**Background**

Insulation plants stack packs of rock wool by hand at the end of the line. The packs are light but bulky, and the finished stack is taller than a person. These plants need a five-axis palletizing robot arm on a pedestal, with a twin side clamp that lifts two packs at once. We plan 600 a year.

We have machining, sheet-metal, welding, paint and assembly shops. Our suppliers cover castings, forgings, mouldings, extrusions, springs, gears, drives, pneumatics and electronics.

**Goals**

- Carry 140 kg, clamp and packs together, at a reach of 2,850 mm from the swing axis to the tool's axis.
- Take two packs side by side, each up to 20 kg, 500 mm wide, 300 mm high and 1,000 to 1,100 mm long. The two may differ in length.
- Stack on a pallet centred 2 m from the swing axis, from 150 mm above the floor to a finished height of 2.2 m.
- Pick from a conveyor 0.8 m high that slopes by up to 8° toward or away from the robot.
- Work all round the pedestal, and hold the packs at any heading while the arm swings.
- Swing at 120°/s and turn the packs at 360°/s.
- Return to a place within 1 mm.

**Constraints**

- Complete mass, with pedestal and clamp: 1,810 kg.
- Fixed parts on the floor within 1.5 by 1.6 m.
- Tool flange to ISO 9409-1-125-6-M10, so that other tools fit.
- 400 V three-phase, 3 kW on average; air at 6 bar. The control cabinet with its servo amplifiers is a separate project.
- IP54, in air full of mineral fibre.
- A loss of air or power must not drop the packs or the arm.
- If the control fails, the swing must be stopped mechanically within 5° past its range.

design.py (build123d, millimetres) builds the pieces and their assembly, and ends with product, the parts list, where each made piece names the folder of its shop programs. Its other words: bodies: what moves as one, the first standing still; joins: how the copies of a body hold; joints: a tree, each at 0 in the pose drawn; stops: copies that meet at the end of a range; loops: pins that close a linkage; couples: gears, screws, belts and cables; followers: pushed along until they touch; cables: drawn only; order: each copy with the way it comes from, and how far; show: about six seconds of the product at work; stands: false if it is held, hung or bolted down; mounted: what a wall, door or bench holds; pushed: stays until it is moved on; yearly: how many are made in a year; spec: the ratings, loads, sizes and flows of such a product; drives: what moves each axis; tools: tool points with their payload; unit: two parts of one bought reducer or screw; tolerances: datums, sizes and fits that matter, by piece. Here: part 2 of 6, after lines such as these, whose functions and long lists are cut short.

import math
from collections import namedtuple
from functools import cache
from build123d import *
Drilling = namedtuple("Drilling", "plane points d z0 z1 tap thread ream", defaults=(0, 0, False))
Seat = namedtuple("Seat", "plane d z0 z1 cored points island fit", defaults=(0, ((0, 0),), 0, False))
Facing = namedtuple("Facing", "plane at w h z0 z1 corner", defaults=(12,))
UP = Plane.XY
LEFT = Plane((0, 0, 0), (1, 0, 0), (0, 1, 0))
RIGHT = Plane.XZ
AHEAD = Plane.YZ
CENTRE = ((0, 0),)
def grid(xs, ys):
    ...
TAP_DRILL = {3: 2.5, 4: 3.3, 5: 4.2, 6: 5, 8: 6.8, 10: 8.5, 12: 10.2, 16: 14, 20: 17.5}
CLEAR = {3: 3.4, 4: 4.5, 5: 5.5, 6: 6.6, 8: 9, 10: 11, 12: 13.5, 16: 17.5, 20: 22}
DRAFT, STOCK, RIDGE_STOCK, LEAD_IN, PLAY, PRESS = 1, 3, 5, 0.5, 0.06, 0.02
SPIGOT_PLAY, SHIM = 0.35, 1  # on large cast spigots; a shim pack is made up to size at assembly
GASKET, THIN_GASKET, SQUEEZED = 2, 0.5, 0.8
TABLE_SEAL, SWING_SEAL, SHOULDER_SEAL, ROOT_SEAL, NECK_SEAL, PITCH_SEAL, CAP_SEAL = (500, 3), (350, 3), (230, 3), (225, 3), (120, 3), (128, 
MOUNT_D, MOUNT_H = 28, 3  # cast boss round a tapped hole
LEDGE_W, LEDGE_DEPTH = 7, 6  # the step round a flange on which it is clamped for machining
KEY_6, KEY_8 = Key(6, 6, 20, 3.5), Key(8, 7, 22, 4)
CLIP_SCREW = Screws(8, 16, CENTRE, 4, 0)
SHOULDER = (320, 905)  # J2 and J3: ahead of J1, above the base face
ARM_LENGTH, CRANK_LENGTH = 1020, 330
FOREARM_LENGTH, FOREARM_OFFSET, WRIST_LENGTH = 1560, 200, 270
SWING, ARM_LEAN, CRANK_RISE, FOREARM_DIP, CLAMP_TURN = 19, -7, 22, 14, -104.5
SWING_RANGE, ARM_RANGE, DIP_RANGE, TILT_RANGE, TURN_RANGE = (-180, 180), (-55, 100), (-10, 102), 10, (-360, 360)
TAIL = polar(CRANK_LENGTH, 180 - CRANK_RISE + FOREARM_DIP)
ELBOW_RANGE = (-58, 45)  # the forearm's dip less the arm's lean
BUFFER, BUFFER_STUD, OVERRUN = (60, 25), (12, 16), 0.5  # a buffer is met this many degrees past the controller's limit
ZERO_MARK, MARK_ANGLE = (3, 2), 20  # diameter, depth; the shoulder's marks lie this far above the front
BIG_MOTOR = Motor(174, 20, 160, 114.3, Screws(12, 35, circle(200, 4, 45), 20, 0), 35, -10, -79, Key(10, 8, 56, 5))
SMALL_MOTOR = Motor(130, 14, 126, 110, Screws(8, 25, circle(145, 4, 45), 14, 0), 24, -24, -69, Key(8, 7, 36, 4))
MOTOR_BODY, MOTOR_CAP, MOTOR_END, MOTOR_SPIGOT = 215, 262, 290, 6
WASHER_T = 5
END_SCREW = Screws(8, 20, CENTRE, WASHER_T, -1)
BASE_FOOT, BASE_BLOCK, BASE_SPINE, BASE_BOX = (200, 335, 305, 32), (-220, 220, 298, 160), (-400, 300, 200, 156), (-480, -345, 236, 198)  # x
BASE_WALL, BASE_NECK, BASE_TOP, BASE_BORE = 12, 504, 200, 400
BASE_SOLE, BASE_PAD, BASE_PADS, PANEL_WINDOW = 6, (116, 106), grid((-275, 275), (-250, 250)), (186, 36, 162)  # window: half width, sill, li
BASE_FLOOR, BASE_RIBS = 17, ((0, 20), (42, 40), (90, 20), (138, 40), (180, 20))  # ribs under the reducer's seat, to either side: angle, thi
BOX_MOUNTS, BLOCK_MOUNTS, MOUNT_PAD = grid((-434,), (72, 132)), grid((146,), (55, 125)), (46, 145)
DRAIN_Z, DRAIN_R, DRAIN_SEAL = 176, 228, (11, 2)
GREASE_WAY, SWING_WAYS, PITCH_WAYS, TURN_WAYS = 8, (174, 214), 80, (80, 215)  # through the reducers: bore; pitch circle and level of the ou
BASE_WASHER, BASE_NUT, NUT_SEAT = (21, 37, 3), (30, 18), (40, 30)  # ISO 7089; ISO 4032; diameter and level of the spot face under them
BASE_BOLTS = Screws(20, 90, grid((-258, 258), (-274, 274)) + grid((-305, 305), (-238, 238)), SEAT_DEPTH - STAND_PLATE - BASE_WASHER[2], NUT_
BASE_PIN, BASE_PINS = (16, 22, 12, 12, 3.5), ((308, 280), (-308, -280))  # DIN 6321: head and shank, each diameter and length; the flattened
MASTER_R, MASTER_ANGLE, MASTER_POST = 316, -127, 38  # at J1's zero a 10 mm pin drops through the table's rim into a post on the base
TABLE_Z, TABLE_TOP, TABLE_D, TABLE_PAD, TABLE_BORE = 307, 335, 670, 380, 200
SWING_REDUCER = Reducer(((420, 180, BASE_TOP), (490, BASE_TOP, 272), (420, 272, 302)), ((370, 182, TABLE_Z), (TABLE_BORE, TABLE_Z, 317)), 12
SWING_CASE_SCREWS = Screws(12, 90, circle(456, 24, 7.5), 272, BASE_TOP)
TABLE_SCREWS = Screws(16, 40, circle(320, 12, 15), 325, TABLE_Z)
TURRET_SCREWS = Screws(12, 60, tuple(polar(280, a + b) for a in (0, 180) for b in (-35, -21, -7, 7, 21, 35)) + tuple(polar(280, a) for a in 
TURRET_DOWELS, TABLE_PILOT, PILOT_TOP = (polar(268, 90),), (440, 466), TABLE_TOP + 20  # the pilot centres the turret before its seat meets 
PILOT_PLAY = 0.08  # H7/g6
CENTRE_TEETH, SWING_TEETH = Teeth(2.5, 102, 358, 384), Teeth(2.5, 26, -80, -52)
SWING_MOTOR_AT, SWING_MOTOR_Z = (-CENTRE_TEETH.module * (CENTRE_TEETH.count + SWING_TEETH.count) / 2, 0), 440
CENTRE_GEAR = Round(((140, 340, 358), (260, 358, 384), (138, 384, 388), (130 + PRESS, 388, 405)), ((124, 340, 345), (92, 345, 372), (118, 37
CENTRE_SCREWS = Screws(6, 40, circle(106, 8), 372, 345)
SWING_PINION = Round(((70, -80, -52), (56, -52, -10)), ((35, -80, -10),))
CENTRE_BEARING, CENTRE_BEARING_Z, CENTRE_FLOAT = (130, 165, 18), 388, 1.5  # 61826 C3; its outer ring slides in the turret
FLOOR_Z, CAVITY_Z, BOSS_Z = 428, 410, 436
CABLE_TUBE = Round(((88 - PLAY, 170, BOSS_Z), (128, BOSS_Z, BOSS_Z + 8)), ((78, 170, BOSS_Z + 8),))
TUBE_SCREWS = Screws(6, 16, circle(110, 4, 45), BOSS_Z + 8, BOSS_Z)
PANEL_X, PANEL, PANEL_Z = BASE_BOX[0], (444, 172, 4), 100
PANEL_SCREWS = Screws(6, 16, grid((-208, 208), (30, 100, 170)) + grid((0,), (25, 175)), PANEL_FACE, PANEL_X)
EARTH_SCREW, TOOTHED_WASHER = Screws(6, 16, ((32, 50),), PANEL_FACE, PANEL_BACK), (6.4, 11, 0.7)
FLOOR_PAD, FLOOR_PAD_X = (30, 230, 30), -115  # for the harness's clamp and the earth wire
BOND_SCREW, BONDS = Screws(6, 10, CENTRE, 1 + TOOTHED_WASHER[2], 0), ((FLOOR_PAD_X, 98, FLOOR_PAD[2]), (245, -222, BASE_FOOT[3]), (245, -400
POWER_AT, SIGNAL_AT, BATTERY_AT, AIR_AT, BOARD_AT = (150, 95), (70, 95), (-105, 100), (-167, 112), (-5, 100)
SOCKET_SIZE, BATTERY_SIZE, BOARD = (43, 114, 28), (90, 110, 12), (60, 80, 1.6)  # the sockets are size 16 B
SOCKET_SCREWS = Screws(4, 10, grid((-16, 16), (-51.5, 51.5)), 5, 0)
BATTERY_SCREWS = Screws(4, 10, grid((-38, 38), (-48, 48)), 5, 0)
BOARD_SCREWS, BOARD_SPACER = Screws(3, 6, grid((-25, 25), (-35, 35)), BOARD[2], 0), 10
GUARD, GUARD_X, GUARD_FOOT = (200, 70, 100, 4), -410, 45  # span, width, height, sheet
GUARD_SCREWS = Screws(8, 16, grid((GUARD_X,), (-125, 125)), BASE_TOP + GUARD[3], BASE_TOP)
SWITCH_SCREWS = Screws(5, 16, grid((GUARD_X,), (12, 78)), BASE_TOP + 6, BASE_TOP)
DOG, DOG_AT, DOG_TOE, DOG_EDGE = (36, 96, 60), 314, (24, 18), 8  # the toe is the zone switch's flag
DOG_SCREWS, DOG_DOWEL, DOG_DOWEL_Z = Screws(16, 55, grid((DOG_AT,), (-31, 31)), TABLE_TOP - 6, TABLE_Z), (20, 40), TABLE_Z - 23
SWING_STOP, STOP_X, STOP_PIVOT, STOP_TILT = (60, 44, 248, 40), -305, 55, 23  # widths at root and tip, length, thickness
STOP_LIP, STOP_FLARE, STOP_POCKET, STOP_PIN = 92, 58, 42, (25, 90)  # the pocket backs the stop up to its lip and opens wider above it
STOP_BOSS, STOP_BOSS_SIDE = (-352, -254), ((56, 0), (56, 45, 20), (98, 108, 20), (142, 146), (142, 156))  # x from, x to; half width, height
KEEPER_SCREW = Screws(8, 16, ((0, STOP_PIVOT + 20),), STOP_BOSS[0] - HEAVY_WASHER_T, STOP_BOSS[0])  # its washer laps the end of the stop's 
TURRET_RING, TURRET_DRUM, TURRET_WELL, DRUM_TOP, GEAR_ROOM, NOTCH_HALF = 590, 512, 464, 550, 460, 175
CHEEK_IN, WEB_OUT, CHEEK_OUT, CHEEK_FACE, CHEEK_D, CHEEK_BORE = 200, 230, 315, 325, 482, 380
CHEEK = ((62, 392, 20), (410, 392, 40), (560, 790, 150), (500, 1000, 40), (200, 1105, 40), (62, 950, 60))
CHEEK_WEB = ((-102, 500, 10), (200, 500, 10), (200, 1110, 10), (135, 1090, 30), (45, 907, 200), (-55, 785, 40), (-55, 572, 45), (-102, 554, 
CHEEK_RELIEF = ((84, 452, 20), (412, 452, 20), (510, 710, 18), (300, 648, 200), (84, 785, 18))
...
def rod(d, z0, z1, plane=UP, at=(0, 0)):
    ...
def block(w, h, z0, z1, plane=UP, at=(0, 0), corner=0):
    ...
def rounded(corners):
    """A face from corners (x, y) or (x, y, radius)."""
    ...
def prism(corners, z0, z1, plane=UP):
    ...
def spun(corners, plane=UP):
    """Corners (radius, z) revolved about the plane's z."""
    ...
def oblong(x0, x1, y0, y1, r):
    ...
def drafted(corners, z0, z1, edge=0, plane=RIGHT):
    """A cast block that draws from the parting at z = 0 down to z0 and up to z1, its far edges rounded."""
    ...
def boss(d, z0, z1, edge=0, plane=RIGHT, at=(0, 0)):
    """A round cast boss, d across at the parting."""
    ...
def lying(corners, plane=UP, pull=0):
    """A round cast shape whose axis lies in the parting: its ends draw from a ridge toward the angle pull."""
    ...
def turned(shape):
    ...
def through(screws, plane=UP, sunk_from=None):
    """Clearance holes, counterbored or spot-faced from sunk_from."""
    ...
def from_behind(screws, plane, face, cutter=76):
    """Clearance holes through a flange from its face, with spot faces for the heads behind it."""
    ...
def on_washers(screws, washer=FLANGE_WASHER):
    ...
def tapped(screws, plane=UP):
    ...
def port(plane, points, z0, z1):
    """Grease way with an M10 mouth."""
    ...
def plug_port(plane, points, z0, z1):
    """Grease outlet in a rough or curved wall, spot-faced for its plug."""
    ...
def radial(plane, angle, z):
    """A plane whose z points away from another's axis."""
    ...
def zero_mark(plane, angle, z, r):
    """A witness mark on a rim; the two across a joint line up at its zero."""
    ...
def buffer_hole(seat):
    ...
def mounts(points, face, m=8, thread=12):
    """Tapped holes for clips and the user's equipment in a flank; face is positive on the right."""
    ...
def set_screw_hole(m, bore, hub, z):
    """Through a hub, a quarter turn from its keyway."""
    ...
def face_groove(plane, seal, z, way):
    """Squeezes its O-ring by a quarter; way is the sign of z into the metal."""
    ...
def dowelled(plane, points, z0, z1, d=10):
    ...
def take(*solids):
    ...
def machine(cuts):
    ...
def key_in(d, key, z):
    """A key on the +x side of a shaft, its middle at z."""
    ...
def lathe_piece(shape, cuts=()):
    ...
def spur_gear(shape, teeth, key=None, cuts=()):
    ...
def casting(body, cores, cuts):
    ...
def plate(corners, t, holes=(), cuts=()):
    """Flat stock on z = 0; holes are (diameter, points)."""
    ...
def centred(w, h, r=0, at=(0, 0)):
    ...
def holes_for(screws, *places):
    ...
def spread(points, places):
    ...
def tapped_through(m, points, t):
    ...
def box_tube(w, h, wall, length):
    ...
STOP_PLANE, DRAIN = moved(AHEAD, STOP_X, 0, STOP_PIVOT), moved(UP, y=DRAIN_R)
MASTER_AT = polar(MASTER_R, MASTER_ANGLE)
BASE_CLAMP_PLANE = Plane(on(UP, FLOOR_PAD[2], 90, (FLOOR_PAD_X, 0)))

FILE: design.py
BASE_CUTS = [
    *[Facing(UP, at, BASE_PAD[0] + 4, BASE_PAD[1] + 4, -STOCK - 1, 0) for at in BASE_PADS],
    Seat(UP, BASE_NECK + 10, BASE_TOP + STOCK + 1, BASE_TOP, BASE_BORE - 20),
    Facing(UP, (GUARD_X, 0), 110, 340, BASE_TOP + STOCK + 1, BASE_TOP),
    Seat(UP, SWING_REDUCER.case[0][0], BASE_TOP, 178, BASE_BORE - 12, fit=True),
    *tapped(SWING_CASE_SCREWS), *tapped(GUARD_SCREWS), *tapped(SWITCH_SCREWS), Drilling(UP, ((GUARD_X, 45),), 12, BASE_TOP, BASE_TOP - 24),
    Seat(UP, NUT_SEAT[0], BASE_FOOT[3] + 1, NUT_SEAT[1], points=BASE_BOLTS.points), Drilling(UP, BASE_BOLTS.points, CLEAR[BASE_BOLTS.m], NUT_SEAT[1], -1), dowelled(UP, BASE_PINS, 0, BASE_FOOT[3] + 2, BASE_PIN[0]),
    Seat(UP, MASTER_POST + 6, BASE_TOP + STOCK + 1, BASE_TOP, points=(MASTER_AT,)), dowelled(UP, (MASTER_AT,), BASE_TOP, BASE_TOP - 24), zero_mark(UP, MASTER_ANGLE, BASE_TOP - 6, MASTER_R + MASTER_POST / 2),
    Drilling(DRAIN, CENTRE, GREASE_WAY, BASE_TOP, DRAIN_Z - 5), *plug_port(LEFT, ((0, -DRAIN_Z),), BASE_NECK / 2, DRAIN_R - 5),
    dowelled(STOP_PLANE, CENTRE, STOP_BOSS[0] - STOP_X, STOP_BOSS[0] - STOP_X + STOP_PIN[1] + 0.5, STOP_PIN[0]), *tapped(KEEPER_SCREW, AHEAD),
    Drilling(UP, ((STOP_X, 0),), 10, BASE_SOLE, STOP_PIVOT / 2),  # the pocket drains
    *tapped(BASE_BAR_SCREWS, BASE_CLAMP_PLANE), *[cut for at in BONDS[:2] for cut in tapped(BOND_SCREW, moved(UP, *at))],
    Facing(AHEAD, (0, PANEL_Z), 480, 212, PANEL_X - 7, PANEL_X), *tapped(PANEL_SCREWS, AHEAD),
    *[mounts(points, way * (side[2] + MOUNT_H), thread=thread) for way in (1, -1) for points, side, thread in ((BOX_MOUNTS, BASE_BOX, 16), (BLOCK_MOUNTS, BASE_BLOCK, 14))]]
BASE_PARTING = UP.offset(BASE_SOLE)


@cache
def base_body():
    rear_foot = (-BASE_FOOT[1], -BASE_FOOT[0], *BASE_FOOT[2:])
    with BuildPart() as body:
        for (x0, x1, half, height), rear_stock in ((BASE_FOOT, 0), (rear_foot, 0), (BASE_BLOCK, 0), (BASE_SPINE, 0), (BASE_BOX, 6)):
            add(drafted(oblong(x0 - rear_stock, x1, -half, half, 18), 0, height - BASE_SOLE, 6, BASE_PARTING))
        add([drafted(centred(*BASE_PAD, 16, at), -BASE_SOLE - STOCK, 0, plane=BASE_PARTING) for at in BASE_PADS])
        add(boss(BASE_NECK + 6, 0, BASE_TOP + STOCK - BASE_SOLE, 0, BASE_PARTING))
        add(drafted(centred(90, 320, 15, (GUARD_X, 0)), 0, BASE_TOP + STOCK - BASE_SOLE, 0, BASE_PARTING))
        add(boss(MASTER_POST + 1, 0, BASE_TOP + STOCK + 1 - BASE_BLOCK[3], 0, UP.offset(BASE_BLOCK[3] - 1), MASTER_AT))
        for ((x, _), _), side in ((BOX_MOUNTS, BASE_BOX), (BLOCK_MOUNTS, BASE_BLOCK)):
            add(drafted(centred(MOUNT_PAD[0], 2 * (side[2] + MOUNT_H), 5, (x, 0)), 0, MOUNT_PAD[1], 0, BASE_PARTING))
    return body.part


def both_sides(half):
    """A symmetrical outline from its right half."""
    return (*half, *((-x, *rest) for x, *rest in half[::-1]))


def stop_pocket():
    """Its walls lie along the swing stop as that is tipped to either side."""
    root, rim = SWING_STOP[0] / 2, BASE_SPINE[3] - STOP_PIVOT
    heel, lip = [tuple(Vector(root, along).rotate(Axis.Z, -STOP_TILT))[:2] for along in (0, STOP_LIP)]
    mouth = lip[0] + (rim - lip[1]) * math.tan(math.radians(STOP_FLARE))
    with BuildPart() as pocket:
        add(prism(both_sides((heel, (*lip, 20), (mouth, rim))), -STOP_POCKET / 2, STOP_POCKET / 2, STOP_PLANE))
        add(rod(SWING_STOP[0] + 8, -STOP_POCKET / 2, STOP_POCKET / 2, STOP_PLANE))
        add(drafted(centred(STOP_POCKET + 6, 2 * mouth + 10, 4, (STOP_X, 0)), 0, 50, plane=UP.offset(BASE_SPINE[3])))
    return pocket.part


@cache
def base_cores():
    half, sill, lintel = PANEL_WINDOW
    waist, bore = UP.offset(BASE_FLOOR + 10), BASE_BORE / 2
    with BuildPart() as core:
        add(drafted(oblong(PANEL_X - 110, PANEL_X + 50, -half, half, 12), -30, lintel + 1 - BASE_SOLE, 8, BASE_PARTING))
        take(block(2 * half + 2, 2 * sill, PANEL_X - 2 * STOCK, PANEL_X + 51, AHEAD))
        for x0, x1, half, height in (BASE_BLOCK, BASE_SPINE, BASE_BOX):
            side = half - BASE_WALL - 20 * (x0 == PANEL_X)
            add(drafted(oblong(x0 + BASE_WALL, x1 - BASE_WALL, -side, side, 20), -10, height - BASE_WALL - waist.origin.Z, 8, waist))
        take(block(44, 290, BASE_TOP - 22, BASE_TOP, at=(GUARD_X, 0), corner=12))  # thicker roof under the zone switch
        take(*[Rot(0, 0, a) * prism(oblong(bore + 2, bore + 130, -t / 2, t / 2, 9), 0, BASE_TOP) for angle, t in BASE_RIBS for a in {angle, -angle % 360}])
        take(prism(both_sides(STOP_BOSS_SIDE), *STOP_BOSS, AHEAD))
        take(*[block(MOUNT_D, 56, 0, BASE_TOP, at=(BLOCK_MOUNTS[0][0], way * BASE_BLOCK[2]), corner=10) for way in (1, -1)])  # keeps the tapped holes blind
        take(*[block(MOUNT_D, MOUNT_D, z0, z1, at=(PANEL_X + MOUNT_D / 2, 0), corner=10) for z0, z1 in ((0, sill), (lintel + 2, BASE_TOP))])
        add(boss(BASE_BORE, 0, BASE_TOP + 60, 0, waist))
        take(block(*FLOOR_PAD[:2], 0, FLOOR_PAD[2], at=(FLOOR_PAD_X, 0), corner=10))
    return [core.part, stop_pocket()]


def make_base():
    return casting(base_body(), base_cores(), BASE_CUTS)


SWING_STOP_CUTS = [Drilling(UP, CENTRE, STOP_PIN[0] + 0.25, SWING_STOP[3], -1)]


def make_swing_stop():
    root, tip, length, t = SWING_STOP
    return plate(both_sides(((root / 2, -root / 2, root / 2 - 2), (root / 2, STOP_LIP), (tip / 2, length, 6))), t, cuts=SWING_STOP_CUTS)


PANEL_CUTS = [tapped_through(4, spread(SOCKET_SCREWS.points, (POWER_AT, SIGNAL_AT)) + spread(BATTERY_SCREWS.points, (BATTERY_AT,)), PANEL[2]),
              tapped_through(3, spread(BOARD_SCREWS.points, (BOARD_AT,)), PANEL[2])]


def make_connector_plate():
    with BuildPart() as panel:
        add(plate(centred(*PANEL[:2], 8, (0, PANEL_Z)), PANEL[2], [holes_for(PANEL_SCREWS), holes_for(EARTH_SCREW), (21, (AIR_AT,))], PANEL_CUTS))
        take(*[block(35, 86, 0, PANEL[2], at=at, corner=3) for at in (POWER_AT, SIGNAL_AT)], block(78, 80, 0, PANEL[2], at=BATTERY_AT, corner=3))
    return panel.part


def make_panel_gasket():
    half, sill, lintel = PANEL_WINDOW
    with BuildPart() as gasket:
        add(plate(centred(*PANEL[:2], 8, (0, PANEL_Z)), GASKET, [holes_for(PANEL_SCREWS)]))
        take(prism(oblong(-half, half, sill, lintel, 8), 0, GASKET))
    return gasket.part


def make_battery_board():
    return plate(centred(*BOARD[:2]), BOARD[2], [(3.2, BOARD_SCREWS.points)])


def make_switch_guard():
    span, width, height, t = GUARD
    half = ((span / 2 + GUARD_FOOT, 0), (span / 2 + GUARD_FOOT, t), (span / 2, t, t), (span / 2, height, 2 * t))
    under = ((span / 2 - t, height - t, t), (span / 2 - t, 0, 2 * t))
    other = lambda side: tuple((-c[0], *c[1:]) for c in side[::-1])
    with BuildPart() as guard:
        add(prism(half + other(half) + other(under) + under, -width / 2, width / 2, AHEAD))
        take(*[rod(CLEAR[GUARD_SCREWS.m], 0, t, at=(0, y)) for _, y in GUARD_SCREWS.points])
    return guard.part


TABLE_FITS = [Seat(UP, TABLE_BORE, TABLE_Z, TABLE_TOP + 1, TABLE_BORE - 12, fit=True), Seat(UP, TABLE_PILOT[1] + 44, PILOT_TOP, TABLE_TOP, island=TABLE_PILOT[1] - PILOT_PLAY, fit=True)]
SWING_TABLE_CUTS = [
    Seat(UP, TABLE_PAD + 4, TABLE_Z - STOCK - 1, TABLE_Z, TABLE_BORE - 20), Seat(UP, DOG[1] + 12, TABLE_Z - STOCK - 1, TABLE_Z, points=((DOG_AT, 0),)),
    Seat(UP, TABLE_PILOT[1] + 12, PILOT_TOP + STOCK + 1, PILOT_TOP, TABLE_PILOT[0] - 12), *TABLE_FITS,
    Seat(UP, TURRET_RING + 8, TABLE_TOP + STOCK + 1, TABLE_TOP, island=TABLE_PILOT[1] + 20), face_groove(UP, TABLE_SEAL, TABLE_TOP, -1), *through(DOG_SCREWS, UP, TABLE_TOP),
    *through(TABLE_SCREWS, UP, TABLE_TOP), tapped(TURRET_SCREWS)[0]._replace(z1=TABLE_Z), dowelled(UP, TURRET_DOWELS, TABLE_TOP, TABLE_TOP - 12),
    dowelled(UP, ((DOG_AT, 0),), TABLE_Z, DOG_DOWEL_Z + DOG_DOWEL[1] + 0.5, DOG_DOWEL[0]), dowelled(UP, (MASTER_AT,), TABLE_TOP - 2, TABLE_Z), zero_mark(UP, MASTER_ANGLE, TABLE_Z + 8, TABLE_D / 2)]
TABLE_PARTING = UP.offset(TABLE_Z + 2)


@cache
def swing_table_body():
    bore, pad, seat, rim, low, high = TABLE_BORE / 2 - STOCK, TABLE_PAD / 2, TURRET_RING / 2, TABLE_D / 2, TABLE_Z + 2, TABLE_TOP - 2
    inner, outer = (d / 2 for d in TABLE_PILOT)
    with BuildPart() as body:
        add(spun(((bore, TABLE_Z - STOCK), (pad, TABLE_Z - STOCK), (pad + 2, low), (rim, low), (rim - 0.6, high, 3), (seat + 4, high), (seat + 2, TABLE_TOP + STOCK),
                  (outer + STOCK, TABLE_TOP + STOCK), (outer + STOCK - 0.5, PILOT_TOP + STOCK), (inner, PILOT_TOP + STOCK), (inner - 1, TABLE_TOP, 4), (bore, TABLE_TOP), (bore - 1, low))))
        add(drafted(centred(*DOG[:2], 8, (DOG_AT, 0)), -STOCK - 2, 0, plane=TABLE_PARTING))
    return body.part


def make_swing_table():
    return casting(swing_table_body(), [], SWING_TABLE_CUTS)


DOG_BAR = (DOG[0] + DOG_TOE[0], DOG[2])
DOG_CUTS = [Facing(Plane(on(UP, angle=90)), (0, -DOG_AT - (DOG[0] + DOG[1]) / 2), DOG[1], DOG[1], TABLE_Z, TABLE_Z - DOG[2] + DOG_TOE[1], 0), *tapped(DOG_SCREWS),
            dowelled(UP, ((DOG_AT, 0),), TABLE_Z, DOG_DOWEL_Z - 0.5, DOG_DOWEL[0])]


def dog_blank():
    return block(DOG_BAR[0], DOG[1], TABLE_Z - DOG[2], TABLE_Z, at=(DOG_AT + DOG_TOE[0] / 2, 0))


def make_swing_dog():
    with BuildPart() as dog:
        add(dog_blank())
        fillet(dog.edges().filter_by(Axis.X).group_by(Axis.Z)[0], DOG_EDGE)
        machine(DOG_CUTS)
    return dog.part


CENTRE_GEAR_CUTS, CABLE_TUBE_CUTS = through(CENTRE_SCREWS), through(TUBE_SCREWS)


def make_centre_gear():
    return spur_gear(CENTRE_GEAR, CENTRE_TEETH, cuts=CENTRE_GEAR_CUTS)


def make_swing_pinion():
    return spur_gear(SWING_PINION, SWING_TEETH, BIG_MOTOR.key)


def make_cable_tube():
    return lathe_piece(CABLE_TUBE, CABLE_TUBE_CUTS)


def end_washer(d):
    with BuildPart() as washer:
        with BuildSketch():
            Circle(d / 2)
            Circle(CLEAR[END_SCREW.m] / 2, mode=Mode.SUBTRACT)
        extrude(amount=WASHER_T)
    return washer.part


def make_large_end_washer():
    return end_washer(46)


def make_small_end_washer():
    return end_washer(34)


# ================================================================ turret
CHEEKS = [moved(side, SHOULDER[0], 0, SHOULDER[1]) for side in (RIGHT, LEFT)]
SWING_MOTOR = Plane(on(UP, SWING_MOTOR_Z, at=SWING_MOTOR_AT))
TURRET_PORTS = grid((-120,), (-140, 140))  # inlet and vent; the outlet is in the base's neck
TURRET_BAR = Plane(on(UP, TURRET_BAR_Z, 90, TURRET_BAR_AT))


def buffer_seat(turn, face):
    """The seat of a buffer that a face meets when its link has turned so far about the shoulder."""
    return Plane(Pos(SHOULDER[0], 0, SHOULDER[1]) * Rot(0, turn, 0) * face * on(UP, BUFFER[1], flip=True))


def crank_underside(y, along):
    (x0, z0, _), (x1, z1, _) = CRANK_WEB[-2:]
    return Plane((-along, y, -z0 - (z1 - z0) * (-along - x0) / (x1 - x0)), (0, 1, 0), (z0 - z1, 0, x0 - x1)).location


STOP_DRAW = (BUFFER[0] / 2 - ARM_STOPS[0]) * math.tan(math.radians(DRAFT))
TURRET_SEATS = [buffer_seat(ARM_RANGE[0] - OVERRUN, on(BACK, STOP_DRAW, at=(-ARM_STOPS[0], -ARM_STOPS[1]))),
                buffer_seat(ARM_RANGE[1] + OVERRUN, on(AHEAD, ARM_STOP_PAD[0] + STOP_DRAW, at=(-ARM_STOPS[0], ARM_STOPS[2]))),
                buffer_seat(DIP_RANGE[0] - OVERRUN + CRANK_RISE - FOREARM_DIP, crank_underside(*CRANK_STOP))]


def anvil(seat, end=CHEEK_OUT):
    """A bar under a buffer's seat that runs through the cheek to its outer wall."""
    length = end - abs(seat.origin.Y) + ANVIL / 2
    return block(length, ANVIL, -ANVIL, 0, seat, (math.copysign(length - ANVIL, seat.origin.Y) / 2, 0), 12)


def flank_screws(screws, way):
    """Screws given for the right flank, on the right (1) or the left (-1)."""
    return screws._replace(head=way * screws.head, face=way * screws.face)


TURRET_FITS = [Seat(UP, TABLE_PILOT[1], TABLE_TOP, PILOT_TOP + 2, GEAR_ROOM - 6, fit=True), Seat(UP, CENTRE_BEARING[1], CENTRE_BEARING_Z + 2, CENTRE_BEARING_Z + CENTRE_BEARING[2] + CENTRE_FLOAT, 152, fit=True)]
TURRET_CUTS = [
    Seat(UP, TURRET_RING + 10, TABLE_TOP - 7, TABLE_TOP, GEAR_ROOM - 20), dowelled(UP, TURRET_DOWELS, TABLE_TOP, TABLE_TOP + 14),
    Seat(UP, 204, CENTRE_BEARING_Z - 2, CENTRE_BEARING_Z + 2, 152), Seat(UP, 154, 402, 408, 100),
    *TURRET_FITS, Seat(UP, 110, 408, 420, 78, fit=True),
    Facing(UP, SWING_MOTOR_AT, 196, 196, SWING_MOTOR_Z + 6, SWING_MOTOR_Z), Seat(UP, 134, BOSS_Z + 5, BOSS_Z, 78), Seat(UP, 88, BOSS_Z, 419, 78, fit=True),
    Seat(SWING_MOTOR, BIG_MOTOR.spigot, 0, -MOTOR_SPIGOT - 1, 68, fit=True), Seat(SWING_MOTOR, 76, -MOTOR_SPIGOT - 1, -42, 68),
    *tapped(BIG_MOTOR.screws, SWING_MOTOR), *tapped(TUBE_SCREWS), *map(buffer_hole, TURRET_SEATS),
    Facing(UP, TURRET_BAR_AT, 30, 104, FLOOR_Z + 3, TURRET_BAR_Z), *tapped(BAR_SCREWS, TURRET_BAR),
    Facing(UP, (MOTOR_GUARD_X + MOTOR_GUARD_FOOT / 2, 130), 50, 110, FLOOR_Z + 8, FLOOR_Z), *tapped(MOTOR_GUARD_SCREWS),
    *through(TURRET_SCREWS._replace(points=TURRET_SCREWS.points[:6]), UP, FLOOR_Z + 8), *through(TURRET_SCREWS._replace(points=TURRET_SCREWS.points[6:]), UP, 386),
    Seat(UP, 24, FLOOR_Z + 8, FLOOR_Z - 1, points=TURRET_PORTS), port(UP, TURRET_PORTS, FLOOR_Z - 1, CAVITY_Z - 8), mounts(DRUM_MOUNTS, -TURRET_DRUM / 2, 6),
    *[cut for cheek, way in zip(CHEEKS, (1, -1)) for cut in (
        Seat(cheek, CHEEK_D, CHEEK_FACE + STOCK + 1, CHEEK_FACE, CHEEK_BORE - 24), Seat(cheek, CHEEK_BORE, CHEEK_FACE, 288, CHEEK_BORE - 14, fit=True),
        *tapped(PLATE_SCREWS, cheek), zero_mark(cheek, way * MARK_ANGLE, CHEEK_IN + 6, CHEEK_D / 2 - 3.5), Facing(RIGHT, (240, 485), 400, 200, way * (CHEEK_FACE + STOCK + 1), way * CHEEK_FACE),
        mounts(POCKET_SCREWS.points, way * CHEEK_FACE, POCKET_SCREWS.m, 32), *tapped(flank_screws(EQUIPMENT_SCREWS, way), RIGHT))]]


def motor_pad():
    return drafted(oblong(SWING_MOTOR_AT[0] - 90, SWING_MOTOR_AT[0] + 90, 400, SWING_MOTOR_Z + 4, 4), -90, 90)


@cache
def turret_body():
    ring, drum = TURRET_RING / 2, TURRET_DRUM / 2
    with BuildPart() as body:
        add(lying(((ring, TABLE_TOP - 6), (ring, 378, 4), (drum, 385, 5), (drum - 4, DRUM_TOP, 8), (drum - 40, DRUM_TOP + 9)), UP, 90))
        add(motor_pad())
        add(drafted(CHEEK, -CHEEK_OUT, CHEEK_OUT, 12))
        add(drafted(CHEEK_WEB, -WEB_OUT, WEB_OUT, 5))
        add(anvil(TURRET_SEATS[0], CHEEK_IN - 1))  # it stands proud of the web's edge
        add(boss(CHEEK_D, -CHEEK_FACE - STOCK, CHEEK_FACE + STOCK, at=SHOULDER))
        add(drafted(oblong(76, 400, 406, 572, 16), -CHEEK_FACE - STOCK, CHEEK_FACE + STOCK))  # pads for the fork pockets
        add(drafted(oblong(-40, 6, 694, 792, 12), -EQUIPMENT_SCREWS.face, EQUIPMENT_SCREWS.face))  # pads for the user's equipment
    return body.part


@cache
def turret_cores():
    well, bore, relief = TURRET_WELL / 2, CHEEK_BORE / 2, CHEEK_BORE / 2 + 28
    with BuildPart() as core:
        add(drafted(oblong(-75, 620, FLOOR_Z, 1200, 20), -CHEEK_IN, CHEEK_IN, 12))  # between the cheeks
        add(spun(((0, FLOOR_Z - 3), (well, FLOOR_Z + 2, 14), (well, DRUM_TOP + 40), (0, DRUM_TOP + 50))) & drafted(oblong(-300, -60, 400, 700, 10), -CHEEK_IN - 4, CHEEK_IN + 4))
        add(drafted(oblong(-330, -70, FLOOR_Z + 4, DRUM_TOP + 60, 30), -NOTCH_HALF, NOTCH_HALF, 24))  # notch for the swing motor
        take(motor_pad(), spun(((0, 400), (72, 400), (64, BOSS_Z + 3), (0, BOSS_Z + 5))))
        side = ((relief, 268), (bore - 5, 292), (bore - 7, CHEEK_FACE + 45), (0, CHEEK_FACE + 45))
        add(spun(tuple((r, -z) for r, z in side[::-1]) + ((relief + 5, 0),) + side, CHEEKS[0]))
        add(drafted(CHEEK_RELIEF, -CHEEK_OUT + 14, CHEEK_OUT - 14, 10))
        take(*map(anvil, TURRET_SEATS))
        add(drafted(WEB_WINDOW, -WEB_OUT - 25, WEB_OUT + 25))
    gear_room = spun(((0, 260), (GEAR_ROOM / 2, 300), (GEAR_ROOM / 2, CAVITY_Z - 2, 10), (104, CAVITY_Z, 4), (98, CENTRE_BEARING_Z - 1), (79, CENTRE_BEARING_Z - 1),
                      (78, 403), (52, 403), (51, 417), (41, 417), (40, BOSS_Z + 20), (0, BOSS_Z + 20)))
    return [core.part + gear_room + rod(70, -50, 20, SWING_MOTOR)]


def make_turret():
    return casting(turret_body(), turret_cores(), TURRET_CUTS)


def make_motor_guard():
    t, x, (near, _), (far, _) = MOTOR_GUARD_T, MOTOR_GUARD_X, *MOTOR_GUARD[:2]
    with BuildPart() as guard:
        add(prism(MOTOR_GUARD, x, x + t, AHEAD))
        add(prism(((x, 0, 2 * t), (x + MOTOR_GUARD_FOOT, 0), (x + MOTOR_GUARD_FOOT, t), (x + t, t, t), (x + t, 4 * t), (x, 4 * t)), -far, -near, RIGHT))
        take(*[rod(CLEAR[MOTOR_GUARD_SCREWS.m], 0, t, at=at) for at in MOTOR_GUARD_SCREWS.points])
    return guard.part


POCKET_CUTS = [Drilling(AHEAD, POCKET_HOLES, POCKET_HOLE_D, POCKET[0] / 2, POCKET[0] / 2 - POCKET[2] - 1)]


def make_fork_pocket():
    with BuildPart() as pocket:
        add(box_tube(*POCKET))
        machine(POCKET_CUTS)
    return pocket.part


def make_pocket_plate():
    return plate(centred(*POCKET_PLATE[:2], 14, (POCKET_AT[0] - 5, 487)), POCKET_PLATE[2], [holes_for(POCKET_SCREWS)])

SHOULDER_PLATE_CUTS = [
    Seat(UP, CHEEK_BORE + 14, CARRIER_FACE - STOCK - 1, CARRIER_FACE, 90),
    Seat(UP, PLATE_D, CARRIER_FACE, CHEEK_FACE, island=CHEEK_BORE - SPIGOT_PLAY, fit=True),
    Seat(UP, 376, PLATE_FACE, MOTOR_FACE + 5, 340), Seat(UP, 356, MOTOR_FACE + 5, MOTOR_FACE, 90),
    Seat(UP, BIG_MOTOR.spigot, MOTOR_FACE, CARRIER_FACE - 0.5, 100, fit=True),
    *through(PLATE_SCREWS, UP, PLATE_FACE), *through(CARRIER_SCREWS, UP, MOTOR_FACE), *tapped(BIG_MOTOR.screws, UP.offset(MOTOR_FACE)),
    port(UP, PLATE_PORTS, MOTOR_FACE, CARRIER_FACE - 1), *tapped(CLIP_SCREW._replace(points=PLATE_MOUNTS), UP.offset(PLATE_FACE))]


@cache
def shoulder_plate_body():
    rim, spigot, ledge = PLATE_D / 2, CHEEK_BORE / 2, CHEEK_FACE + LEDGE_DEPTH
    return spun(((54, CARRIER_FACE - STOCK), (150, CARRIER_FACE - STOCK), (153, CHEEK_FACE - 2, 6), (176, CHEEK_FACE - 2, 6), (179, CARRIER_FACE - STOCK),
                 (spigot + 3, CARRIER_FACE - STOCK), (spigot + 4, CHEEK_FACE - STOCK, 3), (rim - LEDGE_W - 1, CHEEK_FACE - STOCK), (rim - LEDGE_W, ledge),
                 (rim, ledge), (rim - 1, PLATE_FACE, 3), (180, PLATE_FACE), (172, MOTOR_FACE + STOCK, 3), (54, MOTOR_FACE + STOCK), (52, ledge)))


def make_shoulder_plate():
    return casting(shoulder_plate_body(), [], SHOULDER_PLATE_CUTS)


# ================================================================ lower arm, crank and link
def reducer_seat(plane):
    spigot, z = ARM_REDUCER.case[0][:2]
    return [Seat(plane, HUB_D + 6, HUB_FACE + STOCK + 1, HUB_FACE, spigot - 24), Seat(plane, spigot, HUB_FACE, z - 2, spigot - 24, fit=True), *tapped(ARM_CASE_SCREWS, plane)]


def grease_room(floor, plane):
    r = ARM_REDUCER.case[0][0] / 2
    return spun(((0, floor), (r - 7, floor, 10), (r - 4, HUB_FACE + 10), (0, HUB_FACE + 10)), plane)


def arm_back(height):
    return ARM_BACK + height * math.tan(math.radians(ARM_BACK_SLOPE))


def arm_row(height):
    """Front, right and left at a height, on curves through ARM_ROWS that never overshoot them."""
    rates = [[(v - u) / (b[0] - a[0]) for u, v in zip(a, b)] for a, b in zip(ARM_ROWS, ARM_ROWS[1:])]
    slopes = [rates[0], *([2 * p * q / (p + q) if p * q > 0 else 0 for p, q in zip(a, b)] for a, b in zip(rates, rates[1:])), rates[-1]]
    k = max(i for i, row in enumerate(ARM_ROWS[:-1]) if row[0] <= height)
    h = ARM_ROWS[k + 1][0] - ARM_ROWS[k][0]
    t = (height - ARM_ROWS[k][0]) / h
    return [(1 + 2 * t) * (1 - t) ** 2 * a + t * (1 - t) ** 2 * h * p + t * t * (3 - 2 * t) * b + t * t * (t - 1) * h * q
            for a, b, p, q in zip(ARM_ROWS[k], ARM_ROWS[k + 1], slopes[k], slopes[k + 1])][1:]


def arm_loft(z0, z1, wall=0, count=24):
    sections, slope, r = [], math.tan(math.radians(DRAFT)), ARM_CORNER - wall
    for z in (z0 + (z1 - z0) * k / count for k in range(count + 1)):
        front, right, left = arm_row(z)
        left -= wall * math.hypot(1, (arm_row(z + 10)[2] - left) / 10)
        back, front, right = arm_back(z) + wall, front - wall, right + wall
        corners = ((back, 0), (back - right * slope, right, r), (front + right * slope, right, r), (front, 0), (front - left * slope, left, r), (back + left * slope, left, r))
        sections.append(Pos(0, 0, z) * rounded(corners).outer_wire())
    return Solid.make_loft(sections)


ARM_BOSSES = [((round(arm_back(z)) + MOUNT_D / 2 + 1, z), -round(arm_row(z)[2]) - out) for z, out in ARM_MOUNTS]
FORKS = [moved(side, z=ARM_LENGTH) for side in (RIGHT, LEFT)]
FORK_CUP_SEATS = [Seat(fork, ELBOW_BEARING[1] - PRESS, FORK_OUT, ELBOW_BEARING_Z, 72, fit=True) for fork in FORKS]
FORK_INLETS, FORK_INLET_R = [radial(fork, way * 45, ELBOW_BEARING_Z - 5) for fork, way in zip(FORKS, (1, -1))], FORK_D / 2 - 2.5
# Two buffers on the arm limit the parallelogram: one meets the crank, the other the roof between the elbow housing's lugs.
ARM_SEATS = [Plane(on(BACK, CRANK_BUFFER_Z, at=CRANK_BUFFER_AT)), Plane(Pos(0, 0, ARM_LENGTH) * Rot(0, ELBOW_RANGE[0] - OVERRUN, 0) * Pos(-FORK_BUFFER_ARM, 0, TAIL_ROOF - 0.5 - BUFFER[1]))]
ARM_JOINT_CUTS = [
    *reducer_seat(RIGHT),
    Seat(LEFT, 124, 128, 124), Seat(LEFT, 160, 124, CRANK_BEARING_Z, island=CRANK_BEARING[0] + PRESS, fit=True),
    *[cut for fork, cup_seat in zip(FORKS, FORK_CUP_SEATS) for cut in (
        Seat(fork, FORK_D + 4, FORK_OUT + STOCK + 2, FORK_OUT), cup_seat,
        Seat(fork, ELBOW_SEAL[1], ELBOW_BEARING_Z, FORK_IN - 1, 72, fit=True), *tapped(ELBOW_CAP_SCREWS, fork))],
    *[port(inlet, CENTRE, FORK_INLET_R, ELBOW_SEAL[1] / 2 - 2) for inlet in FORK_INLETS], buffer_hole(ARM_SEATS[1]), zero_mark(RIGHT, MARK_ANGLE, HUB_FACE - 8, HUB_D / 2 - 3),
    *tapped(BAR_SCREWS, Plane(on(RIGHT, SIDE_BAR_Z, at=SIDE_BAR_AT))), *[mounts((at,), face, 6, 6) for at, face in ARM_BOSSES]]
COVER_PAD_CUTS = [Facing(BACK, (0, -596), 220, 544, COVER_PAD + 6, COVER_PAD), Drilling(BACK, ARM_COVER_SCREWS.points, TAP_DRILL[ARM_COVER_SCREWS.m], COVER_PAD, -16, ARM_COVER_SCREWS.m, 17),
                  Facing(BACK, ARM_BAR_AT, 104, 30, 2, ARM_BAR_Z), Drilling(BACK, spread(BAR_SCREWS.points, (ARM_BAR_AT,)), TAP_DRILL[BAR_SCREWS.m], ARM_BAR_Z, -16, BAR_SCREWS.m, 11),
                  Seat(BACK, BUFFER[0] + 4, 1, CRANK_BUFFER_Z, points=(CRANK_BUFFER_AT,)), buffer_hole(ARM_SEATS[0])]
LOWER_ARM_CUTS = ARM_JOINT_CUTS + COVER_PAD_CUTS


def fork_strut():
    """The lug on the fork's root that carries a buffer."""
    seat, half = ARM_SEATS[1], BUFFER[0] / 2 + 4
    corners = [seat.from_local_coords((x, 0, z)) for x, z in ((-half, 0), (half, 0), (half, -160), (-half, -70))]
    return drafted(tuple((p.X, p.Z, 3) for p in corners), -BUFFER[0] / 2, BUFFER[0] / 2)


@cache
def lower_arm_body():
    pad = lambda z, out: (arm_back(z) - out, z, 3)
    with BuildPart() as body:
        add(arm_loft(ARM_ROWS[0][0], ARM_ROWS[-1][0]))
        add(boss(HUB_D, -HUB_LEFT, HUB_FACE + STOCK, 3))
        add(boss(114, -127, 0))
        add(boss(FORK_D, -FORK_OUT - STOCK, FORK_OUT + STOCK, at=(0, ARM_LENGTH)))
        add(drafted((pad(340, -6), pad(340, COVER_PAD + 4), pad(864, COVER_PAD + 4), pad(864, -6)), -94, 90))
        add(drafted(oblong(0, *ARM_STOP_PAD[:3], 6), 0, ARM_STOP_PAD[3]))
        add(drafted(centred(CLAMP_BAR[0] + 16, CLAMP_BAR[1] + 12, 8, SIDE_BAR_AT), 0, SIDE_BAR_Z))
        add([boss(MOUNT_D, face, 0, at=at) for at, face in ARM_BOSSES])
        take(*[on(RIGHT, face, at=at, flip=True) * Solid.make_cone(MOUNT_D / 2 - 2, MOUNT_D / 2 + 2, MOUNT_H) for at, face in ARM_BOSSES[:1]])
        add(fork_strut())
        take(grease_room(156, RIGHT))
    return body.part


def cover_relief():
    """Keeps the wall even behind the cover's pad; the screws' bosses run out to its sides."""
    with BuildPart() as relief:
        add(prism(oblong(*COVER_RELIEF, 8), -2 * ARM_WALL, COVER_PAD - ARM_WALL, BACK))
        take(*[block(3 * COVER_BOSS, COVER_BOSS, -2 * ARM_WALL, 0, BACK, (x + math.copysign(COVER_BOSS, x), y), 8) for x, y in ARM_COVER_SCREWS.points])
    return relief.part


@cache
def lower_arm_cores():
    with BuildPart() as core:
        add(arm_loft(ARM_ROWS[0][0] + 20, FORK_ROOT - 28, ARM_WALL))
        add(cover_relief())
        take(rod(HUB_D + 16, 140, 200, RIGHT))
        add(boss(HUB_D - 2 * ARM_WALL - 4, -HUB_LEFT + 16, 142, 8))
        take(block(90, 110, -28, 5, BACK, (-ARM_STOPS[0], -ARM_STOPS[1]), 20), block(90, 110, ARM_STOP_PAD[0] - 32, ARM_STOP_PAD[0], AHEAD, (-ARM_STOPS[0], ARM_STOPS[2]), 20),
             rod(BUFFER[0] + 30, -30, 10, ARM_SEATS[0]))  # thick walls where the buffers bear
        take(*[rod(MOUNT_D, face, face + 18, RIGHT, at) for at, face in ARM_BOSSES[:1]])
        top = ARM_LENGTH + 130
        add(drafted(((-130, FORK_ROOT - 45, 24), (-40, FORK_ROOT, 40), (130, FORK_ROOT, 24), (130, top, 24), (-130, top, 24)), -FORK_IN, FORK_IN, 16) - fork_strut())  # the fork's gap
        add([rod(50, FORK_ROOT - 60, FORK_ROOT + 20, at=(0, y)) for y in (-85, 85)])  # core holes
        add(drafted(oblong(*SIDE_WINDOW, 14), 0, FORK_OUT))
        add(boss(80, -FORK_OUT - 35, FORK_OUT + 35, at=(0, ARM_LENGTH)))
        for z0, z1 in ARM_WINDOWS:
            add(drafted(oblong(arm_back(z0) - 55, -20, z0, z1, 14), -ARM_WINDOW_W / 2, ARM_WINDOW_W / 2, 10))
    return [core.part]


def make_lower_arm():
    return casting(lower_arm_body(), lower_arm_cores(), LOWER_ARM_CUTS)


def make_arm_cover():
    return plate(ARM_COVER, ARM_COVER_T, [holes_for(ARM_COVER_SCREWS)])


def make_elbow_cap():
    with BuildPart() as cap:
        with BuildSketch():
            Circle(ELBOW_CAP_D / 2)
            add(rounded(((-34, 70), (34, 70), (0, ELBOW_CAP_TIP, 8))))
            with Locations(*ELBOW_CAP_SCREWS.points):
                Circle(CLEAR[ELBOW_CAP_SCREWS.m] / 2, mode=Mode.SUBTRACT)
        extrude(amount=ELBOW_CAP_T)
    return cap.part


def make_elbow_gasket():
    return flat_ring(ELBOW_CAP_D, 112, ELBOW_CAP_SCREWS, THIN_GASKET)


def make_elbow_pin():
    z = ELBOW_PIN.outside[-1][1]
    with BuildPart() as pin:
        add(turned(ELBOW_PIN))
        take(spun(oblong(ELBOW_RELIEF[0] / 2, ELBOW_THREAD[0] / 2 + 1, z, z + ELBOW_RELIEF[1], 0)))
    return pin.part


def make_elbow_spacer():
    return lathe_piece(ELBOW_SPACER)


CRANK_PIN = moved(LEFT, -CRANK_LENGTH)
CRANK_CUTS = [
    *reducer_seat(LEFT),
    Seat(CRANK_PIN, LUG_D - 8, PIN_FACE + 38, PIN_FACE), Seat(CRANK_PIN, 50, PIN_FACE, LUG_IN + 2, fit=True), *tapped(LINK_PIN_SCREWS, CRANK_PIN),
    Seat(LEFT, CRANK_BEARING[1], CRANK_BACK, CRANK_BEARING_Z + CRANK_BEARING[2] + 1.5, fit=True),  # the outer ring floats between the two reducers
    mounts(CRANK_MOUNTS, -CRANK_MOUNT_FACE), zero_mark(LEFT, FOREARM_DIP - CRANK_RISE - MARK_ANGLE, HUB_FACE - 8, HUB_D / 2 - 2.3)]


@cache
def crank_body():
    parting = LEFT.offset(CRANK_BACK)
    with BuildPart() as lug:
        add([drafted(CRANK_LUG, LUG_IN - CRANK_BACK, 0, 6, parting), block(HUB_D, HUB_D, 0, 1, parting, (-CRANK_LENGTH, 0))])
        fillet(lug.faces().filter_by(Axis.Y).sort_by(Axis.Y)[1].inner_wires()[0].edges(), CRANK_BLEND)
        add(drafted(CRANK_WEB, LUG_IN - CRANK_BACK, 0, 0, parting), mode=Mode.INTERSECT)
    with BuildPart() as body:
        add(boss(HUB_D - 2, 0, HUB_FACE + STOCK - CRANK_BACK, 3, parting))
        add(drafted(CRANK_WEB, 0, HUB_FACE - CRANK_BACK, 0, parting) & prism(CRANK_FLANK, -HUB_D, HUB_D))
        add([boss(MOUNT_D, 0, CRANK_MOUNT_FACE - CRANK_BACK, 0, parting, (x, -z)) for x, z in CRANK_MOUNTS])
        add(lug.part)
        take(drafted(CRANK_POCKET, 0, CRANK_POCKET_DEPTH, 8, LEFT.offset(LUG_IN)))
        take(spun(((0, LUG_IN), (30, LUG_IN), (27, LUG_IN + 3), (0, LUG_IN + 12)), CRANK_PIN))
    return body.part


@cache
def crank_cores():
    r, face = ARM_REDUCER.case[0][0] / 2, HUB_FACE + STOCK
    with BuildPart() as core:
        add(prism(CRANK_HOLLOW, *CRANK_HOLLOW_Z, LEFT))  # the web's root is a box
        fillet(core.edges().filter_by(Axis.Y, reverse=True), 10)
        add(spun(((0, 138), (87, 138, 6), (90, 116), (r - 7, 116, 3), (r - 4, face), (r - 7, face + 40), (0, face + 40)), LEFT))
    return [core.part]


def make_crank():
    return casting(crank_body(), crank_cores(), CRANK_CUTS)


LINK_CUP_SEATS = [Seat(eye, LINK_BEARING[1] - PRESS, EYE_HALF, LINK_SHOULDER, 48, fit=True) for side in (RIGHT, LEFT) for eye in (side, moved(side, z=ARM_LENGTH))]
REAR_LINK_CUTS = [cut for seat in LINK_CUP_SEATS for cut in (Seat(seat.plane, EYE_D + 4, EYE_HALF + STOCK + 1, EYE_HALF, 48), seat, Seat(seat.plane, 62, LINK_SHOULDER, -1, 48))]
EYE_INLETS = [radial(moved(RIGHT, z=height), angle, 0) for height, angle in ((0, 215), (ARM_LENGTH, 165))]
REAR_LINK_CUTS += [mounts(LINK_MOUNTS, -LINK_HALF - MOUNT_H), *[port(inlet, CENTRE, EYE_D / 2, 29) for inlet in EYE_INLETS]]


@cache
def rear_link_body():
    z = EYE_HALF + STOCK
    with BuildPart() as body:
        add(drafted(LINK, -LINK_HALF, LINK_HALF, 4))
        add([boss(MOUNT_D, -LINK_HALF - MOUNT_H, 0, at=at) for at in LINK_MOUNTS])
        take(drafted(LINK_POCKET, -LINK_POCKET_DEPTH - 1, 0, 6, RIGHT.offset(LINK_HALF + 1)))
        for height in (0, ARM_LENGTH):
            add(boss(EYE_D, -z, z, at=(0, height)))
            take(spun(((0, -z), (29, -z), (26, 0), (29, z), (0, z)), moved(RIGHT, z=height)))
    return body.part


def make_rear_link():
    return casting(rear_link_body(), [], REAR_LINK_CUTS)


LINK_PIN_CUTS = through(LINK_PIN_SCREWS) + tapped(PIN_CAP_SCREW)


def make_link_pin():
    return lathe_piece(LINK_PIN, LINK_PIN_CUTS)


def make_link_spacer():
    return lathe_piece(LINK_SPACER)


def make_pin_cap():
    return lathe_piece(PIN_CAP)


# ================================================================ elbow housing and forearm
TAIL_PIN = moved(RIGHT, TAIL[0], 0, TAIL[1])
WRIST_MOTOR_SEATS = [Plane(on(SPINE, GEARBOX_BACK, 90, at, flip=True)) for at in WRIST_MOTORS]
ELBOW_HOUSING_CUTS = [
    *[cut for side in (RIGHT, LEFT) for cut in (Seat(side, 116, ELBOW_BOSS + STOCK + 1, ELBOW_BOSS, 48), Seat(side, 60, ELBOW_BOSS, 64, 48, fit=True))],
    Seat(TAIL_PIN, LUG_D - 4, PIN_FACE + STOCK + 1, PIN_FACE), Seat(TAIL_PIN, 50, PIN_FACE, LUG_IN - 1, 38, fit=True), *tapped(LINK_PIN_SCREWS, TAIL_PIN),
    Seat(TAIL_PIN, 50, -TAIL_LEFT, -LUG_IN + 1, 38, fit=True),
    Seat(SPINE, ROOT_D + 2, ROOT_Z + 6, ROOT_Z, ROOT_BORE - 24), Seat(SPINE, ROOT_BORE, ROOT_Z, ROOT_Z - 12, ROOT_BORE - 12, fit=True),
    face_groove(SPINE, ROOT_SEAL, ROOT_Z, -1), *tapped(on_washers(ROOT_SCREWS), SPINE), dowelled(SPINE, ROOT_DOWEL, ROOT_Z, ROOT_Z - 12),
    Facing(SPINE, (0, 20), 310, 212, GEARBOX_BACK - 6, GEARBOX_BACK),
    *[cut for seat in WRIST_MOTOR_SEATS for cut in (
        Seat(seat, SMALL_MOTOR.spigot, 0, -MOTOR_SPIGOT - 1, fit=True), Seat(seat, 64, -MOTOR_SPIGOT - 1, -GEARBOX_WALL - 3), *tapped(SMALL_MOTOR.screws, seat))],
    port(LEFT, (GEARBOX_INLET,), GEARBOX_HALF, 95), *plug_port(RIGHT, (GEARBOX_OUTLET,), GEARBOX_HALF, 50),
    *tapped(SHIELD_SCREWS, RIGHT), mounts(GEARBOX_MOUNTS, -ELBOW_BOSS - MOUNT_H), mounts(TAIL_MOUNTS, -TAIL_LEFT - MOUNT_H)]


@cache
def elbow_housing_body():
    with BuildPart() as body:
        add(drafted(GEARBOX, -ELBOW_BOSS + 4, ELBOW_BOSS - 4, 6))
        add(drafted(oblong(GEARBOX_BACK - 5, -96, 98, 256, 12), -GEARBOX_HALF, GEARBOX_HALF, 5))
        add(lying(((116, GEARBOX_BACK - 4), (120, ROOT_Z - 36, 6), (ROOT_D / 2, ROOT_Z - 30, 4), (ROOT_D / 2, ROOT_Z + RIDGE_STOCK)), SPINE))
        add(boss(112, -ELBOW_BOSS - STOCK, ELBOW_BOSS + STOCK))
        add(drafted(TAIL_LUG, -TAIL_LEFT, PIN_FACE - 4))
        add(drafted(TAIL_LUG, -ELBOW_BOSS, ELBOW_BOSS) & prism(TAIL_FLARE, -FOREARM_OFFSET, FOREARM_OFFSET))
        add(boss(LUG_D - 10, 0, PIN_FACE + STOCK, at=TAIL))
        add([boss(MOUNT_D, -ELBOW_BOSS - MOUNT_H, 0, at=at) for at in GEARBOX_MOUNTS])
        add(drafted(oblong(-341, -279, 78, 98, 9), -TAIL_LEFT - MOUNT_H, 0))
        window = drafted(TAIL_WINDOW, 0, ELBOW_BOSS - LUG_IN - TAIL_WEB, 4, RIGHT.offset(-ELBOW_BOSS))
        take(window, window.mirror(RIGHT))
    return body.part


@cache
def elbow_housing_cores():
    r, wall = ROOT_BORE / 2 - STOCK, GEARBOX_BACK + GEARBOX_WALL
    gear_room = spun(((0, wall - 6), (15, wall - 6, 3), (22, wall, 3), (r, wall + 2, 3), (r, ROOT_Z + 70), (0, ROOT_Z + 90)), SPINE)
    side = ((33, 60), (26, 76), (25, ELBOW_BOSS + 35), (0, ELBOW_BOSS + 35))
    pin_way = spun(tuple((r, -z) for r, z in side[::-1]) + side, RIGHT)
    with BuildPart() as gap:
        add(drafted(((-76, -70, 10), (-92, TAIL_ROOF, 10), (-174, TAIL_ROOF, 10), (-174, 150, 10), (-440, 150, 10), (-440, -70, 10)), -LUG_IN, LUG_IN, 5))
        add(drafted(((-150, 58, 12), (-92, -4, 12), (-46, -4, 12), (-74, 58, 12)), -108, 108, 6))  # hollow under the gears
        for way in (1, -1):  # it rises into the corners beside the gears
            corner = prism(((way * 52, 36, 8), (way * 104, 36, 8), (way * 104, 116, 8), (way * 52, 76, 8)), -122, -82, AHEAD)
            add(corner.fillet(6, corner.edges().filter_by(Axis.X, reverse=True)))
        add(boss(44, -TAIL_LEFT - 25, PIN_FACE + 30, at=TAIL))
    return [gear_room, pin_way, gap.part]


def make_elbow_housing():
    return casting(elbow_housing_body(), elbow_housing_cores(), ELBOW_HOUSING_CUTS)


SHIELD_CUTS = [tapped_through(BAR_SCREWS.m, spread(BAR_SCREWS.points, (ELBOW_BAR_AT,)), SHIELD_T)]


def make_cable_shield():
    return plate(SHIELD, SHIELD_T, [holes_for(SHIELD_SCREWS), (20, (GEARBOX_OUTLET,))], SHIELD_CUTS)


HOSE_PADS, HOSE_PAD_TOP = ((150, 0), (330, 0), (860, 0)), 110
FOREARM_CUTS = [
    Seat(AHEAD, NOSE_D + 8, NOSE_Z + 6, NOSE_Z, NOSE_BORE - 24), Seat(AHEAD, NOSE_BORE, NOSE_Z, NOSE_Z - 10, NOSE_BORE - 12, fit=True),
    Seat(AHEAD, 96, TUBE_BACK + 26, TUBE_BACK + 32, 50), Seat(AHEAD, SHAFT_BEARING[1], TUBE_BACK + 32, TUBE_BACK + 47 + SHAFT_FLOAT, 54, fit=True),
    Seat(AHEAD, SHAFT_SEAL[1], TUBE_BACK + 47 + SHAFT_FLOAT, TUBE_BACK + SHAFT_SEAL_Z, 54, fit=True), mounts(FOREARM_MOUNTS, -FOREARM_MOUNT_FACE),
    Seat(AHEAD, ROOT_BORE + 12, ROOT_Z - 15, ROOT_Z - 10, island=100), Seat(AHEAD, ROOT_D, ROOT_Z - 10, ROOT_Z, island=ROOT_BORE - PLAY, fit=True),
    *from_behind(ROOT_SCREWS, AHEAD, ROOT_Z), dowelled(AHEAD, ROOT_DOWEL, ROOT_Z, ROOT_Z + 14),
    *tapped(on_washers(NECK_SCREWS), AHEAD.offset(FOREARM_LENGTH)), dowelled(AHEAD, NECK_DOWEL, NOSE_Z, NOSE_Z - 12),
    Seat(UP, 38, HOSE_PAD_TOP + STOCK + 1, HOSE_PAD_TOP, points=HOSE_PADS), *tapped(CLIP_SCREW._replace(points=HOSE_PADS), UP.offset(HOSE_PAD_TOP))]


@cache
def forearm_body():
    root, nose, face = ROOT_D / 2, NOSE_D / 2, ROOT_SCREWS.head
    with BuildPart() as body:
        add(lying(((root - LEDGE_W, ROOT_Z - RIDGE_STOCK), (root - LEDGE_W, ROOT_Z + LEDGE_DEPTH), (root, ROOT_Z + LEDGE_DEPTH + 1), (root, face + 1, 3), (*FOREARM_ROWS[0], 3),
                   *[(r, z, 150) for r, z in FOREARM_ROWS[1:-2]], (*FOREARM_ROWS[-2], 40), (*FOREARM_ROWS[-1], 3), (nose, NOSE_Z - 22, 3), (nose, NOSE_Z + RIDGE_STOCK)), AHEAD))
        add(lying(((ROOT_BORE / 2 + 3, ROOT_Z - 14), (ROOT_BORE / 2 + 4, ROOT_Z + 4)), AHEAD))
        add(lying(((43, TUBE_BACK + 28), (46, ROOT_Z)), AHEAD))
        add(drafted(((1130, -55, 14), (1205, -146, 30), (NOSE_Z - 12, -140, 14), (NOSE_Z - 12, -55, 14)), -52, 52, 10))  # chin under the flare
        add([boss(MOUNT_D, -FOREARM_MOUNT_FACE, 0, at=at) for at in FOREARM_MOUNTS])
        for x, _ in HOSE_PADS:
            add(lying(((24, 70), (17, HOSE_PAD_TOP + STOCK)), moved(UP, x), 90))
    return body.part


@cache
def forearm_cores():
    r = NOSE_BORE / 2 - STOCK
    return [spun(((0, TUBE_BACK - 36), (29, TUBE_BACK - 30), (29, ROOT_Z + 8), (96, ROOT_Z + 12, 10), *[(r - FOREARM_WALL, z, 100) for r, z in FOREARM_ROWS[1:-2]],
                  (100, 1250, 10), (r, NOSE_Z - 28, 6), (r, NOSE_Z + 90), (0, NOSE_Z + 104)), AHEAD)]


def make_forearm():
    return casting(forearm_body(), forearm_cores(), FOREARM_CUTS)


def make_wrist_pinion():
    return spur_gear(WRIST_PINION, PINION_TEETH, SMALL_MOTOR.key)


PITCH_WHEEL_CUTS, TURN_WHEEL_CUTS = [set_screw_hole(6, 40, 64, 24)], [set_screw_hole(5, 20, 34, 20.5)]


def make_pitch_wheel():
    return spur_gear(PITCH_WHEEL, WHEEL_TEETH, KEY_8, PITCH_WHEEL_CUTS)


def make_turn_wheel():
    return spur_gear(TURN_WHEEL, TURN_TEETH, KEY_6, TURN_WHEEL_CUTS)


def make_drive_tube():
    with BuildPart() as tube:
        with BuildSketch():
            Circle(DRIVE_TUBE[0] / 2)
            Circle(DRIVE_TUBE[0] / 2 - DRIVE_TUBE[1], mode=Mode.SUBTRACT)
        extrude(amount=DRIVE_TUBE_LENGTH)
    return tube.part


TUBE_KEY, INNER_KEYS = 18, (13, INNER_LENGTH - 14)


def make_tube_end():
    with BuildPart() as end:
        add(turned(TUBE_END))
        take(key_in(SHAFT_BEARING[0], KEY_8, TUBE_KEY))
    return end.part


def make_shaft_steady():
    return lathe_piece(STEADY)


INNER_LEADS = [((INNER_D / 2 - LEAD_IN, -INNER_TAIL), (INNER_D / 2, INNER_TAPER - INNER_TAIL)), ((INNER_D / 2, INNER_LENGTH - INNER_TAPER), (INNER_D / 2 - LEAD_IN, INNER_LENGTH))]
INNER_GROOVE = (CIRCLIP[0], -SHIM - CIRCLIP[2], CIRCLIP_GROOVE - SHIM - CIRCLIP[2])


def make_inner_shaft():
    with BuildPart() as shaft:
        add(spun(((0, -INNER_TAIL), *INNER_LEADS[0], *INNER_LEADS[1], (0, INNER_LENGTH))))
        take(ring(INNER_GROOVE[0], INNER_D + 1, *INNER_GROOVE[1:]))
        take(*[key_in(INNER_D, KEY_6, z) for z in INNER_KEYS])
    return shaft.part


# ================================================================ wrist
WRIST_RING_CUTS = [Drilling(UP, NECK_SCREWS.points, CLEAR[NECK_SCREWS.m], RING_Z, RING_FRONT + 1), dowelled(UP, NECK_DOWEL, RING_Z, RING_Z + 14),
                   dowelled(UP, NECK_DOWEL, RING_FRONT, RING_FRONT - 12), *tapped(NOSE_SCREWS), *[Drilling(radial(UP, a, -230), CENTRE, TAP_DRILL[8], 115, 102, 8, 10) for a in RING_MOUNTS]]


def make_wrist_ring():
    return lathe_piece(WRIST_RING, WRIST_RING_CUTS)


def flat_ring(outside, bore, screws, t=RETAINER_T):
    with BuildPart() as ring:
        with BuildSketch():
            Circle(outside / 2)
            Circle(bore / 2, mode=Mode.SUBTRACT)
            with Locations(*screws.points):
                Circle(CLEAR[screws.m] / 2, mode=Mode.SUBTRACT)
        extrude(amount=t)
    return ring.part


def make_nose_retainer():
    return flat_ring(98, 62, NOSE_SCREWS)


def make_side_retainer():
    return flat_ring(92, 37, CARTRIDGE_SCREWS)
